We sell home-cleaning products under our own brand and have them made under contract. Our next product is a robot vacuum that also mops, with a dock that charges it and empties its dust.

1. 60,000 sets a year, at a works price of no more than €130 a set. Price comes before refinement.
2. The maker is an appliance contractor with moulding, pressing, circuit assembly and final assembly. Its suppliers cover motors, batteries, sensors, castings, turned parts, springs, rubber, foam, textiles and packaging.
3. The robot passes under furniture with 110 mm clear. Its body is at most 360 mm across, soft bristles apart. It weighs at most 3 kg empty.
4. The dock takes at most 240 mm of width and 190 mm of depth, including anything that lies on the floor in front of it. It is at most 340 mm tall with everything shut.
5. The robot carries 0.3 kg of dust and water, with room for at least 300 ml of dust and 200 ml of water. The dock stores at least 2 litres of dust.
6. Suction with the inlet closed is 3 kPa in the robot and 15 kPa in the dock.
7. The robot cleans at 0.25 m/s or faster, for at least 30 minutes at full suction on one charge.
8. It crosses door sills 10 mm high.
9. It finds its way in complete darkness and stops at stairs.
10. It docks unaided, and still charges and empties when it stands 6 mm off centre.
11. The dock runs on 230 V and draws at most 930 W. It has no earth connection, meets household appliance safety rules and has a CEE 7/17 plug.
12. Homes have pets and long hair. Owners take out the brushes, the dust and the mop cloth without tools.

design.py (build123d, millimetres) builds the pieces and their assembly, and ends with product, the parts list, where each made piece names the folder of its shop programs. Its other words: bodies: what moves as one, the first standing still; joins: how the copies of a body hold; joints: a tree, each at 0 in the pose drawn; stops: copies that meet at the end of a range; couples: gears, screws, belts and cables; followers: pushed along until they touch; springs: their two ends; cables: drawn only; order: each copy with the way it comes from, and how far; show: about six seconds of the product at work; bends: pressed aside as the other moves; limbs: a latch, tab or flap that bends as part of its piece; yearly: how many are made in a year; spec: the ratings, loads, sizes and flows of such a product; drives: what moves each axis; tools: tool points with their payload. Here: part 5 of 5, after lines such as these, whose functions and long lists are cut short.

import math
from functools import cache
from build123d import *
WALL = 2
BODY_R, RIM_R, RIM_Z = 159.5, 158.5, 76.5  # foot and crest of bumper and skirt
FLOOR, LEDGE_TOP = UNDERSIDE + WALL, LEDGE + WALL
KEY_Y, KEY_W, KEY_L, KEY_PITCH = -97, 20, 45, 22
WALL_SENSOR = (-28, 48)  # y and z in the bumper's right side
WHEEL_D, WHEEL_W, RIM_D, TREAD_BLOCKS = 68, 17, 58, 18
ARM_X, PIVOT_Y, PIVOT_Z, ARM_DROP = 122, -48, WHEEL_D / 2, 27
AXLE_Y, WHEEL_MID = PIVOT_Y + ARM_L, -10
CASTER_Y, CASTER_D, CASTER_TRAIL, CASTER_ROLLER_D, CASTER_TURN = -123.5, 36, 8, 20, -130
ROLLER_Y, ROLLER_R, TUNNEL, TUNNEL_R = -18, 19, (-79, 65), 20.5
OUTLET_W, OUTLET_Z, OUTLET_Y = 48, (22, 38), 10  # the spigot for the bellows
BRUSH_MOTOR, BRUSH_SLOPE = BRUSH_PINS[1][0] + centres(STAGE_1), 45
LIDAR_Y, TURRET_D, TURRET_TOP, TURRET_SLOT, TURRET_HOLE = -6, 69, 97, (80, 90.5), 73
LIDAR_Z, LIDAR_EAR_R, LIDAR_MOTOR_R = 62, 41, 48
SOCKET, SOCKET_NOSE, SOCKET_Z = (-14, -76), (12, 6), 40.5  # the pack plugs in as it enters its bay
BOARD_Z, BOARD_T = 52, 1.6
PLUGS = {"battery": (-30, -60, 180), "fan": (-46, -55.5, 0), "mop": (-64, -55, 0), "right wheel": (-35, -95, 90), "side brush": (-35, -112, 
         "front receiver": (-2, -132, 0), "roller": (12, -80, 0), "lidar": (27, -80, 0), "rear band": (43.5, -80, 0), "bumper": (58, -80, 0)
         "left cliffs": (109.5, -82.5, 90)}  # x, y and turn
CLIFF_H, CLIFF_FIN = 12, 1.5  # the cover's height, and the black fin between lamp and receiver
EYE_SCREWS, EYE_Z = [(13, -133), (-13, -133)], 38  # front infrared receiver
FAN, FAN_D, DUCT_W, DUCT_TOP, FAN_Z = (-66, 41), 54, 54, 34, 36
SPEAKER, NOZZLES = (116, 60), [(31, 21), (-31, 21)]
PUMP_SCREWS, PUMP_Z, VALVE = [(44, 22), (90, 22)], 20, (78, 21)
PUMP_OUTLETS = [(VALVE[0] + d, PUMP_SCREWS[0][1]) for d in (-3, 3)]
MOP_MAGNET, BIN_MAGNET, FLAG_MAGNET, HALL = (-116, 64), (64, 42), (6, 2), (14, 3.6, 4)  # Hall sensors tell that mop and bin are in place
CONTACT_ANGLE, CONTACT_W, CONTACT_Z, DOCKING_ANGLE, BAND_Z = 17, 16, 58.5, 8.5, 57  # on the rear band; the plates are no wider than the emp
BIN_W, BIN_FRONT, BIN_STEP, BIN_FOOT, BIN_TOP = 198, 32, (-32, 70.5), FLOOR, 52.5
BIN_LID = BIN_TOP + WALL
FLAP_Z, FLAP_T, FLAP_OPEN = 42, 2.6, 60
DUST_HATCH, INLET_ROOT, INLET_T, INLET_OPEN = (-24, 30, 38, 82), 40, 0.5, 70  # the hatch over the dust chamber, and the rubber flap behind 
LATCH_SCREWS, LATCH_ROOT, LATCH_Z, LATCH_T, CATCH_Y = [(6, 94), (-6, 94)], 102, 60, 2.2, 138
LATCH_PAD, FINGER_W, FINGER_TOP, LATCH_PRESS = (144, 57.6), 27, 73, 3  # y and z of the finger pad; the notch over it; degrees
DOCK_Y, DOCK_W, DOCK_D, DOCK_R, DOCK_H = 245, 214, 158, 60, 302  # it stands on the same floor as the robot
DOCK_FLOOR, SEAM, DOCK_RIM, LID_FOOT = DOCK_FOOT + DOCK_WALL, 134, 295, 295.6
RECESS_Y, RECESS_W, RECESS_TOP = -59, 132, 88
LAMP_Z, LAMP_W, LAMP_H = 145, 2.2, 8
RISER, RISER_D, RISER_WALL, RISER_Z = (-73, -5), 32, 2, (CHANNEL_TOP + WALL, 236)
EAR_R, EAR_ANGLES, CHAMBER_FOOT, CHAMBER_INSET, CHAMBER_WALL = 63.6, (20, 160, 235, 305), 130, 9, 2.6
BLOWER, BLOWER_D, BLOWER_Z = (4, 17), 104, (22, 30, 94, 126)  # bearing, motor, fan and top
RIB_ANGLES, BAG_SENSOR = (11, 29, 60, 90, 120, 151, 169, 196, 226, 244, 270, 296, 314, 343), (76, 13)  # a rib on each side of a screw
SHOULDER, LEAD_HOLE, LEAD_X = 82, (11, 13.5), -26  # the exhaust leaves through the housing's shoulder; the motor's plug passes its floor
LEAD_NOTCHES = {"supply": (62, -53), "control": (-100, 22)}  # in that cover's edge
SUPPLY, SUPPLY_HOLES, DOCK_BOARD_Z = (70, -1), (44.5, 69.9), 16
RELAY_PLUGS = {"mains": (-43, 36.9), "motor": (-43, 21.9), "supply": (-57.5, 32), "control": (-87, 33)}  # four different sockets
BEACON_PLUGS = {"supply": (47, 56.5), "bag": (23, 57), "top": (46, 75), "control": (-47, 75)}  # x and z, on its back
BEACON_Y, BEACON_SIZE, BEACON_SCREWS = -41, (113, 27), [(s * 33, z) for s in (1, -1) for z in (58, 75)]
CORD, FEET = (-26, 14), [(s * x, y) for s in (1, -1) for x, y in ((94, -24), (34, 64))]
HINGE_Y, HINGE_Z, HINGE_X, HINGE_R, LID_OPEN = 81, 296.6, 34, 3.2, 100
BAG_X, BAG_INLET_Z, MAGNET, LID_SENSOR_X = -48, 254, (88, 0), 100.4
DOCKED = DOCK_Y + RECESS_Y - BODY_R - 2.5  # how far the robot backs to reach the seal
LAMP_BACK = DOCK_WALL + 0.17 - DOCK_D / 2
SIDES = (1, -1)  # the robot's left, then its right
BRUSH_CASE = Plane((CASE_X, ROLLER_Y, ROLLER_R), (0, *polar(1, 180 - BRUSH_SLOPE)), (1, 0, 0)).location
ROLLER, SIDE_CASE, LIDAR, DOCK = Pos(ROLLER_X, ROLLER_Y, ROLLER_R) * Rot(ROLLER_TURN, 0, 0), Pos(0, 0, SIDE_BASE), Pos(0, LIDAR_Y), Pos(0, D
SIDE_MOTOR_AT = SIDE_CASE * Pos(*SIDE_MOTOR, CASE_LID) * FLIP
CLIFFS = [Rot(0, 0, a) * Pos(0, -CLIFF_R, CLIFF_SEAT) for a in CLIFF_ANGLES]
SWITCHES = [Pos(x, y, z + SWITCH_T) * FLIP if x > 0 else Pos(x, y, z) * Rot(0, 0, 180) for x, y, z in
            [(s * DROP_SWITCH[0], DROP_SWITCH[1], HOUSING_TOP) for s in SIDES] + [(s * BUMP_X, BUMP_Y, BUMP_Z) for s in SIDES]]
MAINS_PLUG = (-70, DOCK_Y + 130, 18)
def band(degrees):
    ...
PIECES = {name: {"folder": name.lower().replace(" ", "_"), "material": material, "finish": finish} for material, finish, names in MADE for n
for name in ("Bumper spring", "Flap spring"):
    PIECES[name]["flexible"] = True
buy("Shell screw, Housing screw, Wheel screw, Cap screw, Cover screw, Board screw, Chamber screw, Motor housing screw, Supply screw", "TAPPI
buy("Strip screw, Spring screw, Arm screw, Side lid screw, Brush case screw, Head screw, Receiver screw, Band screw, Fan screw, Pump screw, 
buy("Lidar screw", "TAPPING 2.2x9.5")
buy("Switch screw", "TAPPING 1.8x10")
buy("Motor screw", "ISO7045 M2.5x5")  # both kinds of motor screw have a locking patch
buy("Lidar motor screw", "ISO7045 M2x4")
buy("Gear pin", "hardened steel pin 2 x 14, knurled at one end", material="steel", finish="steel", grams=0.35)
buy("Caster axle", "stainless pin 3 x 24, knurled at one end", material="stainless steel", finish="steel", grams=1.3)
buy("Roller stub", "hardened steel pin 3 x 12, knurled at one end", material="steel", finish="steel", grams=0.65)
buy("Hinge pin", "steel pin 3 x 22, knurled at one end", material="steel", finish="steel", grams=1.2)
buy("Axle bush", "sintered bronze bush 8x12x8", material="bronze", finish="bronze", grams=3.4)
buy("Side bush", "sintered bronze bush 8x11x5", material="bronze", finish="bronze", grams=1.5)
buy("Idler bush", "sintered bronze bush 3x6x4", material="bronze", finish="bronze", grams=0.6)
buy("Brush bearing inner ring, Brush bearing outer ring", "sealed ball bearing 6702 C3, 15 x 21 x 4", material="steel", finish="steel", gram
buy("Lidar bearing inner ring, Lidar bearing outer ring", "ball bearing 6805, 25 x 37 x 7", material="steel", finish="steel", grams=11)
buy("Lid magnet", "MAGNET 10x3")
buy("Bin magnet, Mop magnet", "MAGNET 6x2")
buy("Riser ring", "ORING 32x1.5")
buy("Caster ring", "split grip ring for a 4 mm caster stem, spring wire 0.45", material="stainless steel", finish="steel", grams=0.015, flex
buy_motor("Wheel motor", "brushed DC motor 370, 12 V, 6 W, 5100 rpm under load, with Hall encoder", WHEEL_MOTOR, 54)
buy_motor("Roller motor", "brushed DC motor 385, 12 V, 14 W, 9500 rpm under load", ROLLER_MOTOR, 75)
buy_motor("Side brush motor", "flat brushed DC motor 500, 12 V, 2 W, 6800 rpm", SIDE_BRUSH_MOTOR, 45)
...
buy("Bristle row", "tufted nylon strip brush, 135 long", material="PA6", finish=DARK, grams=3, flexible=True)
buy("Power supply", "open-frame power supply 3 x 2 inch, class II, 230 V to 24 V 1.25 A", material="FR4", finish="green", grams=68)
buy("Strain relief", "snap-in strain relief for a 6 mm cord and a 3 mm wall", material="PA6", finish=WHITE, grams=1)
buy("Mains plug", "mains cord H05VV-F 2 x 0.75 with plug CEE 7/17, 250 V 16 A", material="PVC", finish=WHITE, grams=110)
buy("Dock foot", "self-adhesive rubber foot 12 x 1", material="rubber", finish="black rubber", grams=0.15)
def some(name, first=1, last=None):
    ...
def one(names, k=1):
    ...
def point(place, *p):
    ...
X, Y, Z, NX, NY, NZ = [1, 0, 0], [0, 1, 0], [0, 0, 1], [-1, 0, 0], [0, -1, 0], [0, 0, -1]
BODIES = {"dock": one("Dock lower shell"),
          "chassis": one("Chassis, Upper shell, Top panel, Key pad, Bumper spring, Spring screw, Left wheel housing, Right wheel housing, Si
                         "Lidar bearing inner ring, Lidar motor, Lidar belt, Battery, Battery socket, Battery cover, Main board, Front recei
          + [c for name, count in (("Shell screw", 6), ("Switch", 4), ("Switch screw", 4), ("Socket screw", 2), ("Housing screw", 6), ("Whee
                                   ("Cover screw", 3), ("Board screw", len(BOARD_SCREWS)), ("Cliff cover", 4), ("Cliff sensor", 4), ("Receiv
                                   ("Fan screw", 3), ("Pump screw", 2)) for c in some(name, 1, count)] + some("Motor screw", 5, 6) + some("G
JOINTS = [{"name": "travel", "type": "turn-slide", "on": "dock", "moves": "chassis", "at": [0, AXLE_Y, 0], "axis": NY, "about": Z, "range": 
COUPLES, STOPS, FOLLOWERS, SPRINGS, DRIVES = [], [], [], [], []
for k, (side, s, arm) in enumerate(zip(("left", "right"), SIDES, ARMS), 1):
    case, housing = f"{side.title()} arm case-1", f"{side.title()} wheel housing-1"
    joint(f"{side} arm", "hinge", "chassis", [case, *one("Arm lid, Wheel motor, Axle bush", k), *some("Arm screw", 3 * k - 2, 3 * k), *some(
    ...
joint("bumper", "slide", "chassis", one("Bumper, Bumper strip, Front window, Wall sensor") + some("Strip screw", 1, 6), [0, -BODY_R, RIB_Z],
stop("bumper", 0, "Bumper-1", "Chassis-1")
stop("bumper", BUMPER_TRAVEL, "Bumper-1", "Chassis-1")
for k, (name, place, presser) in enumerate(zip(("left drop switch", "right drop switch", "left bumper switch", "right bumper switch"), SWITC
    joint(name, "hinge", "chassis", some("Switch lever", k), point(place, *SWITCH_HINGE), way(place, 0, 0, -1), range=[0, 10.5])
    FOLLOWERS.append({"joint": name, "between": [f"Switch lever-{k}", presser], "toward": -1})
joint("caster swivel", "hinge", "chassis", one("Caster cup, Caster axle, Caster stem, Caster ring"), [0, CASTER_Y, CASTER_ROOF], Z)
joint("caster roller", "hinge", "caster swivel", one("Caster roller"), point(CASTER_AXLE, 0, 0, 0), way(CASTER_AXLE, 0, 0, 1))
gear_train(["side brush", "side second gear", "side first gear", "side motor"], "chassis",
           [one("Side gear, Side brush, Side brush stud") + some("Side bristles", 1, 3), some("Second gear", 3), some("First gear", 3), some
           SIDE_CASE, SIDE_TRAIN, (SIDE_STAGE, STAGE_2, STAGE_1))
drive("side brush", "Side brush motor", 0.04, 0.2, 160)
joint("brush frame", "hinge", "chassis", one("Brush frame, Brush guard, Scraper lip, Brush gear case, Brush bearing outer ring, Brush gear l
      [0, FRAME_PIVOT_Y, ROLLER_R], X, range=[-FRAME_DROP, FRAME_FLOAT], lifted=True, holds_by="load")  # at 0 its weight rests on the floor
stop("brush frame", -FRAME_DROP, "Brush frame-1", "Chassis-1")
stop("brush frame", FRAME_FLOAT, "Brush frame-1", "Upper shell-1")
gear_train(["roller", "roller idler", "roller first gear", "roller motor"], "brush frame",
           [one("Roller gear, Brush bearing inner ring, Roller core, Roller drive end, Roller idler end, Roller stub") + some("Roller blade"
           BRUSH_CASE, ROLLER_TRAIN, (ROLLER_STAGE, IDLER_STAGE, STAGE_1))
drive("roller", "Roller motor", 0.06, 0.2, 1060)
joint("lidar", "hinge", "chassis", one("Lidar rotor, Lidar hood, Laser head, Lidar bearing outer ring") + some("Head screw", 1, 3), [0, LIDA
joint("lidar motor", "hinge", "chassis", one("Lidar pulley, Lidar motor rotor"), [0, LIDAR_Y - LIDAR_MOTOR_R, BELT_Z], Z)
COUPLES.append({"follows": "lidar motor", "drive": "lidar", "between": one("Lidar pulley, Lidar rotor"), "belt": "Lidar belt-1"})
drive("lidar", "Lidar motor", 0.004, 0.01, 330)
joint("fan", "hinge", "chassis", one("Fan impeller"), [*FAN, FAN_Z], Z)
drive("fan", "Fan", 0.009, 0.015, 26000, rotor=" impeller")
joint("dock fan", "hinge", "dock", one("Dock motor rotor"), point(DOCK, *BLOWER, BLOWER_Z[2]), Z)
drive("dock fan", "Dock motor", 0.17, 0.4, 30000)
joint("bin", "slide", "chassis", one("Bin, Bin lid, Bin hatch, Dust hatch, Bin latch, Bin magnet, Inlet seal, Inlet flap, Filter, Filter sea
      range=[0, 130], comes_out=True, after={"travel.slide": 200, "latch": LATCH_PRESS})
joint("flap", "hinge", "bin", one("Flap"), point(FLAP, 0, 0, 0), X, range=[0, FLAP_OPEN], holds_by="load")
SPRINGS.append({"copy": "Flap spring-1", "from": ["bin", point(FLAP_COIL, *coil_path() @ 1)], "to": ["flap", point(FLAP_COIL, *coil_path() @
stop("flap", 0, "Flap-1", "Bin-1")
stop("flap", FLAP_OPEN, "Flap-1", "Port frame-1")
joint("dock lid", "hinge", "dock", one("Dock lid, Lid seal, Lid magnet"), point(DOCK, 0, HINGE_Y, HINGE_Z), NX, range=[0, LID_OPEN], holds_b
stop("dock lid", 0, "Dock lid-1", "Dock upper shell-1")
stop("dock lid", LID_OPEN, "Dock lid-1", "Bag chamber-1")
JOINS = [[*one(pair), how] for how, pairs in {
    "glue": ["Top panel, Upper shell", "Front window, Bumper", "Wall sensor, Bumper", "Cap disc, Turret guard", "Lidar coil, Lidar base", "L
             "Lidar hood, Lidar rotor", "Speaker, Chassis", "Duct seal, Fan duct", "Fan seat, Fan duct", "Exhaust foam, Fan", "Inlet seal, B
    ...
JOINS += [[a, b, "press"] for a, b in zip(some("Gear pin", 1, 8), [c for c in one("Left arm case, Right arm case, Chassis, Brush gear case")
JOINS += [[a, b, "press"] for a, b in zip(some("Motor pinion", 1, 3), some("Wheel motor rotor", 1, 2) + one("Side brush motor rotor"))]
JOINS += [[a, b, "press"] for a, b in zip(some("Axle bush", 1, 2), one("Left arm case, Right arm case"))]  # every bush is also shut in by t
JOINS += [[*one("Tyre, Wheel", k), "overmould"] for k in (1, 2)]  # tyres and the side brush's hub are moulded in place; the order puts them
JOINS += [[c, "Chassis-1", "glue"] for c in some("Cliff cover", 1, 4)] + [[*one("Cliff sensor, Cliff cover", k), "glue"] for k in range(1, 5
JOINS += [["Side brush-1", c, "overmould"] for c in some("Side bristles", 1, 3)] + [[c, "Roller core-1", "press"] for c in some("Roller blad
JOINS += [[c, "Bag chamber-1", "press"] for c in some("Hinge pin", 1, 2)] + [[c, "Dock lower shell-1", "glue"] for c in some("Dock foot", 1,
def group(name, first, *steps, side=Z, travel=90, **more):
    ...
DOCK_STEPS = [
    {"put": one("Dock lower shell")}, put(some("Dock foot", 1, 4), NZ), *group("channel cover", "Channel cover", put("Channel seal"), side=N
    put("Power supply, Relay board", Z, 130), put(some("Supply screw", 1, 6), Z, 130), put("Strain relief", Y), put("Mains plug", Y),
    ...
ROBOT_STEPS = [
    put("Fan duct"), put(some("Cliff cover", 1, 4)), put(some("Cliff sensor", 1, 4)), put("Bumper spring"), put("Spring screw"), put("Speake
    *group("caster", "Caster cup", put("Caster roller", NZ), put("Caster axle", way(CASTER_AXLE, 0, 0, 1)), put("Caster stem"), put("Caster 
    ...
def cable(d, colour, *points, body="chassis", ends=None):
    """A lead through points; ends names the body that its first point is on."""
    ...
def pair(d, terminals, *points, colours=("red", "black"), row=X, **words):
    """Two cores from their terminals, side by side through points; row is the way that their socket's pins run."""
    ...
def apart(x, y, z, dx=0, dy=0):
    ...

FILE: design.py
def switch_tabs(k):
    return [point(SWITCHES[k], s * 5.08, -4.5, 2.9) for s in SIDES]


def plug(name, dx=0, dy=0):
    """The last two points of a lead, down into its socket on the main board."""
    x, y, _ = PLUGS[name]
    return (x + dx, y + dy, BOARD_Z + 13), (x + dx, y + dy, BOARD_Z + 7.5)


def battery_plug(dx=0):
    """Its socket lies on its side, at the board's edge."""
    x, y, _ = PLUGS["battery"]
    return (x + dx, y + 16, BOARD_Z + 5.5), (x + dx, y + 1, BOARD_Z + 5.5)


def relay_plug(name):
    return (*RELAY_PLUGS[name], DOCK_BOARD_Z + 22), (*RELAY_PLUGS[name], DOCK_BOARD_Z + 10)


def beacon_plug(name, dx=0):
    x, z = BEACON_PLUGS[name]
    return (x + dx, BEACON_Y + 14, z), (x + dx, BEACON_Y + 7.5, z)


def cliff_plug(k):
    return point(CLIFFS[k], 0, 0, CLIFF_H + 4), point(CLIFFS[k], 0, 0, CLIFF_H + 10)


def band_lead(place, z):
    return point(place, 0, 13.5, z), point(place, 0, 24, z + 6)


MAINS = {"colours": ("brown", "blue"), "body": "dock"}
# Rails. Battery 14.4 V, 5 A peak, through a fuse and a main switch that the power key or the dock turns on and the controller holds: wheel bridges, roller, side brush, fan and converters.
# 5 V 2 A: lidar (switched), lidar motor, pump and amplifier. 3.3 V 0.8 A: controller, gyroscope, encoders and sensors. 3.3 V 2 A (switched): the Linux module that maps and has the radio.
# 24 V 1.25 A from the dock's supply: contacts, relay and beacon; plus is at -x on both dock and robot. A charger chip gives the pack 0.75 A up to 16.8 V, with or without the controller.
# Plugs. Wheels: an H bridge each, limited to 1.8 A, two encoder inputs and the drop switch, which stops both bridges. Roller, side brush, water (pump) and lidar (motor): low-side switches
# of 3 A with freewheel diodes; both brushes have a shunt that shows a jam. Fan: supply, speed out and tacho in, on four cores. Lidar (coil): 5 V and serial data. Cliffs, wall, bumper,
# mop and front receiver: inputs. Rear band: charge input, docking receivers and the bin's sensor. The water plug also carries the speaker, and is of another series than the 3.3 V sensors' plugs. No bin stops fan and brushes; no mop stops the pump.
# Dock: 230 V through a 6.3 A fuse and a varistor to the supply, and by the relay to the 900 W motor; the beacon board's controller holds the relay off unless the lid is shut,
# a bag is in and the contacts carry current. Grey and white leads have several cores, but for the thermistor's.
CABLES = [
    *pair(1.9, apart(SOCKET[0] - 3, SOCKET[1] + 3, SOCKET_Z + 4, 2), (-18, -69, 47.5), (-24, -56, 46), (-29, -44, 46.5), (-30, -39, 52), *battery_plug()),
    cable(1, "white", (SOCKET[0] + 3, SOCKET[1] + 3, SOCKET_Z + 4), (-13, -68, 47), (-20, -54, 46), (-25.5, -43, 47), (-26.5, -40, 52), *battery_plug(3)),  # thermistor
    cable(2.6, "white", (87.5, PIVOT_Y, 42.6), (87.5, PIVOT_Y, 50), (90, -53, 59), (94, -63, 67), (97, -70, 69), *plug("left wheel", -2), ends="left arm"),
    cable(2.6, "white", (-87.5, PIVOT_Y, 42.6), (-87.5, PIVOT_Y, 50), (-87, -54, 60), (-70, -72, 67), (-44, -92, 69), *plug("right wheel", 0, -2), ends="right arm"),
    *pair(1.4, [point(BRUSH_CASE, BRUSH_MOTOR, s * 9.2, -41) for s in SIDES], (21, -56, 54), (19, -68, 60), (14, -75, 68), *plug("roller"), ends="brush frame"),
    *pair(1.2, [point(SIDE_MOTOR_AT, s * 10.7, 0, -21.5) for s in SIDES], (-54, -106, 59.5), (-43, -110, 68), *plug("side brush"), row=Y),
    *pair(1.5, apart(FAN[0] - 2.5, FAN[1] - 15.8, 61, -1), (-70, 12, 62), (-73, -18, 62), (-60, -44, 68), *plug("fan", -2.5)),
    *pair(1, apart(FAN[0] + 2.5, FAN[1] - 15.8, 61, -1), (-65, 12, 63), (-68, -18, 65), (-54, -42, 69), *plug("fan", 2.5), colours=("blue", "yellow")),  # speed and tacho
    cable(2, "white", (0, LIDAR_Y, LIDAR_Z - 2), (2, -9, 55), (12, -30, 52), (16, -52, 52), (15.5, -64, 57), (21, -72, 69), *plug("lidar", -2)),
    *pair(1, apart(0, LIDAR_Y - LIDAR_MOTOR_R, 47.6, 8.1), (10, -62, 45.5), (15, -70, 52), (22, -73, 62), (28, -75, 70), *plug("lidar", 4)),
    *pair(1.1, apart(49, 22, 25, 0, 2), (47.5, 17, 33), (52, 12, 50), (76, -4, 60), (87, -30, 67), (85, -62, 70.5), (72, -74, 71), *plug("water", -1.6)),
    *pair(1, apart(*SPEAKER, FLOOR + 4, 2), (115, 59, 30), (108, 55, 54), (94, 40, 62), (91, -20, 66), (89, -60, 71), (76, -75, 71.5), *plug("water", 1.6)),

    *[cable(1.3, colour, *band_lead(place, z), (x, 84, 66), (x + 6, 40, 66), (x + 9, -10, 70), (x + 2, -40, 70.5), (x + 3, -70, 70.5), *plug("rear band", pin))
      for colour, place, z, x, pin in zip(("red", "black", "grey", "grey"), band(CONTACT_ANGLE) + band(DOCKING_ANGLE), (0.3, 0.3, 0, 0), (35, 37, 39, 41), (-6, -4, 2, 4))],
    cable(2, "grey", (BIN_MAGNET[0], BIN_MAGNET[1] - HALL[1] / 2, BAND_Z + 3), (63, 34, 62), (56, 0, 70), (48, -40, 70.5), (49, -70, 70.5), *plug("rear band", 6)),
    cable(2, "grey", (*MOP_MAGNET, FLOOR + HALL[2]), (-116, 63, 30), (-116, 60, 56), (-110, 56, 64), (-96, 46, 67), (-88, 20, 64), (-82, -20, 62), (-70, -46, 68), *plug("mop")),
    cable(2, "grey", *cliff_plug(3), (117, -79, 46), (118, -81, 58), (114, -81.5, 67), *plug("left cliffs", 0, 2)),
    cable(2, "grey", *cliff_plug(2), (50, -120, 45), (68, -108, 45), (94, -108, 46), (101, -104, 53), (105, -96, 66), *plug("left cliffs", 0, -2)),
    cable(2, "grey", *cliff_plug(1), (-44, -130, 50), (-43, -128, 63), (-39, -125, 68), *plug("right cliffs", 0, -2)),
    cable(2, "grey", *cliff_plug(0), (-104, -86, 52), (-82, -98, 62), (-56, -116, 65), (-40, -120, 69), *plug("right cliffs", 0, 2)),
    *pair(1, switch_tabs(0), (119, -24, 63), (112, -25, 66), (104, -40, 66), (105, -66, 69), *plug("left wheel", 6)),
    *pair(1, switch_tabs(1), (-119, -24, 63), (-112, -25, 66), (-100, -44, 66), (-70, -66, 70.5), (-42, -86, 70.5), *plug("right wheel", 0, 6), row=Y),
    *pair(1, switch_tabs(2), (80, -99, 68.5), (72, -92, 70.5), (63, -86, 70), *plug("bumper", 2)),
    *pair(1, switch_tabs(3), (-77, -99, 69), (-50, -101, 71), (-20, KEY_Y, 70), (20, KEY_Y, 70), (48, -89, 70.5), *plug("bumper", -2)),
    cable(2, "grey", (-148, *WALL_SENSOR), (-144.5, -33, 51), (-143, -47, 60), (-134, -68, 62), (-110, -84, 58), (-84, -100, 59), (-56, -112, 62), (-40, -128, 66), (-27, -131, 69), *plug("wall"), ends="bumper"),
    cable(2, "grey", (0, -142, EYE_Z + 14), (0, -142, 61), (-1, -137, 68), *plug("front receiver")),
    cable(4.5, "clear", (*PUMP_OUTLETS[0], VALVE[1] + 12), (73, 21.5, 41), (56, 21, 46), (36, 21, 41), (*NOZZLES[0], 30), (*NOZZLES[0], PUMP_Z)),  # silicone hoses 2.5 x 4.5, stretched over their spigots
    cable(4.5, "clear", (*PUMP_OUTLETS[1], VALVE[1] + 12), (79, 21.5, 44), (60, 20, 51), (0, 20, 52), (-27, 20, 49), (-32, 21, 33), (*NOZZLES[1], PUMP_Z)),
    cable(5.8, "white", (MAINS_PLUG[0], MAINS_PLUG[1] - DOCK_Y, MAINS_PLUG[2]), (-64, 116, 14), (-40, 109, 12), *[(CORD[0], y, CORD[1]) for y in (92, 85, 68)], body="dock"),  # 1.5 m long, drawn short
    *pair(2.2, apart(CORD[0], 68, CORD[1], 1.3), (-27, 60, 17), (-31, 52, 32), (-37, 43, 42), *relay_plug("mains"), **MAINS),
    *pair(2.2, apart(BLOWER[0] + LEAD_X, BLOWER[1], BLOWER_Z[1] - 2, 0, 2), (BLOWER[0] + LEAD_X, BLOWER[1], 15), (-24, 22, 8), (-26, 35, 8), (-32.5, 39, 15), (-34.5, 34, 32), (-39, 27, 42),
          *relay_plug("motor"), row=Y, **MAINS),  # the rest of their 300 lies under the housing
    *pair(2.2, apart(SUPPLY[0], SUPPLY[1] + 34.6, 26, 3), (68, 36, 36), (50, 48, 41), (4, 62, 40), (-36, 57, 42), (-52, 50, 43), *relay_plug("supply"), **MAINS),
    *pair(1.5, apart(SUPPLY[0], SUPPLY[1] - 34.6, 26, 3), (68, -38, 36), (63, -50, 40), *[(*LEAD_NOTCHES["supply"], z) for z in (45, 50)], (63, -46, 56), (61, -30, 57), (53, -24, 56.5), *beacon_plug("supply"), body="dock"),
    *pair(1.2, apart(*relay_plug("control")[1], 0, 1), relay_plug("control")[0], (-95, 26, 41), *[(*LEAD_NOTCHES["control"], z) for z in (45, 50)], (-92, 22, 57), (-60, 20, 62), (-46, -2, 68), (-47, -20, 75),
          *beacon_plug("control"), body="dock"),
    *pair(1, apart(0, LAMP_BACK + 3, LAMP_Z - 5, 1.2), (1, -72.5, 131), (14, -64, 116), (38, -48, 98), (42, -32, 84), (43, -24, 77), *beacon_plug("top", -3), body="dock"),
    cable(2, "grey", (LID_SENSOR_X, 0, DOCK_RIM - 9), (LID_SENSOR_X, 0, 260), (101, 0, 140), (97, -8, 112), (68, -20, 82), (53, -22, 75), *beacon_plug("top", 2), body="dock"),
    cable(2, "grey", (*BAG_SENSOR, CHAMBER_FOOT - 5), (76, 13, 110), (78, 24, 70), (66, 48, 54), (78, 44, 52), (92, 14, 52), (74, -14, 54), (42, -20, 58), (28, -23, 57), *beacon_plug("bag"), body="dock")]  # slack, to lift the chamber out


def work(run, spin, turns, seconds):
    roll, pivot = math.degrees(run / (WHEEL_D / 2)), spin * (ARM_X + WHEEL_MID) / (WHEEL_D / 2)
    return {"move": {"travel.slide": run, "travel.turn": spin, "left wheel": roll - pivot, "right wheel": -roll - pivot, "caster roller": math.degrees(run / (CASTER_ROLLER_D / 2)),
                     "side brush": 360 * turns, "roller": 720 * turns, "lidar": 540 * turns, "fan": 1440 * turns}, "seconds": seconds, "steady": True}


product = {
    "name": "Lidar robot vacuum with self-emptying dock",
    "yearly": 60000,
    "pieces": PIECES,
    "bodies": BODIES,
    "joins": JOINS,
    "joints": JOINTS,
    "stops": STOPS,
    "couples": COUPLES,
    "followers": FOLLOWERS,
    "springs": SPRINGS,
    "limbs": [{"name": "latch", "of": "Bin latch-1", "box": [[-13, LATCH_ROOT, BIN_LID], [13, BODY_R, 70]], "at": [0, LATCH_ROOT, BIN_LID + 2.4], "axis": NX, "range": [0, LATCH_PRESS]},
              {"name": "inlet flap", "of": "Inlet flap-1", "box": [[-OUTLET_W, 0, -1], [OUTLET_W, INLET_ROOT, 1]], "at": [0, BIN_FRONT + WALL + INLET_T + 0.1, INLET_ROOT], "axis": X, "range": [0, INLET_OPEN]}],
    "bends": [["Bumper spring-1", "Bumper-1"], ["Bellows-1", "Brush frame-1"], *[[c, other] for c in some("Side bristles", 1, 3) for other in one("Dock lower shell, Brush guard")]],
    "drives": DRIVES,
    "tools": [{"on": "Bin-1", "at": [0, 95, 30], "payload_kg": 0.3}],  # dust and water
    "order": DOCK_STEPS + group("robot", "Chassis", *ROBOT_STEPS, side=NY, travel=100),
    "cables": CABLES,
    "show": [work(220, 0, 2, 1.5), work(220, 60, 3, 0.8), work(220, 0, 4, 0.8), work(-DOCKED, 0, 6, 1.5), {"move": {"dock fan": 2880, "flap": FLAP_OPEN}, "seconds": 0.6, "steady": True},
             {"move": {"dock lid": LID_OPEN, "flap": 0}, "seconds": 0.9}],
    "spec": {"grams": 5300,
             "volts": 230, "watts": 930,
             "flows": [{"of": "air", "bar": 0.03, "in": [0, ROLLER_Y + 19, 28], "out": [0, BIN_FRONT + 30, 30], "open": {"inlet flap": INLET_OPEN}, "bore": 10},  # from the brush into the bin
                       {"of": "air", "bar": 0.15, "in": point(DOCK, 0, RECESS_Y + 8, 28), "out": point(DOCK, BAG_X + 20, RISER[1], BAG_INLET_Z), "bore": 20}]},  # from the dock's mouth into the bag
}
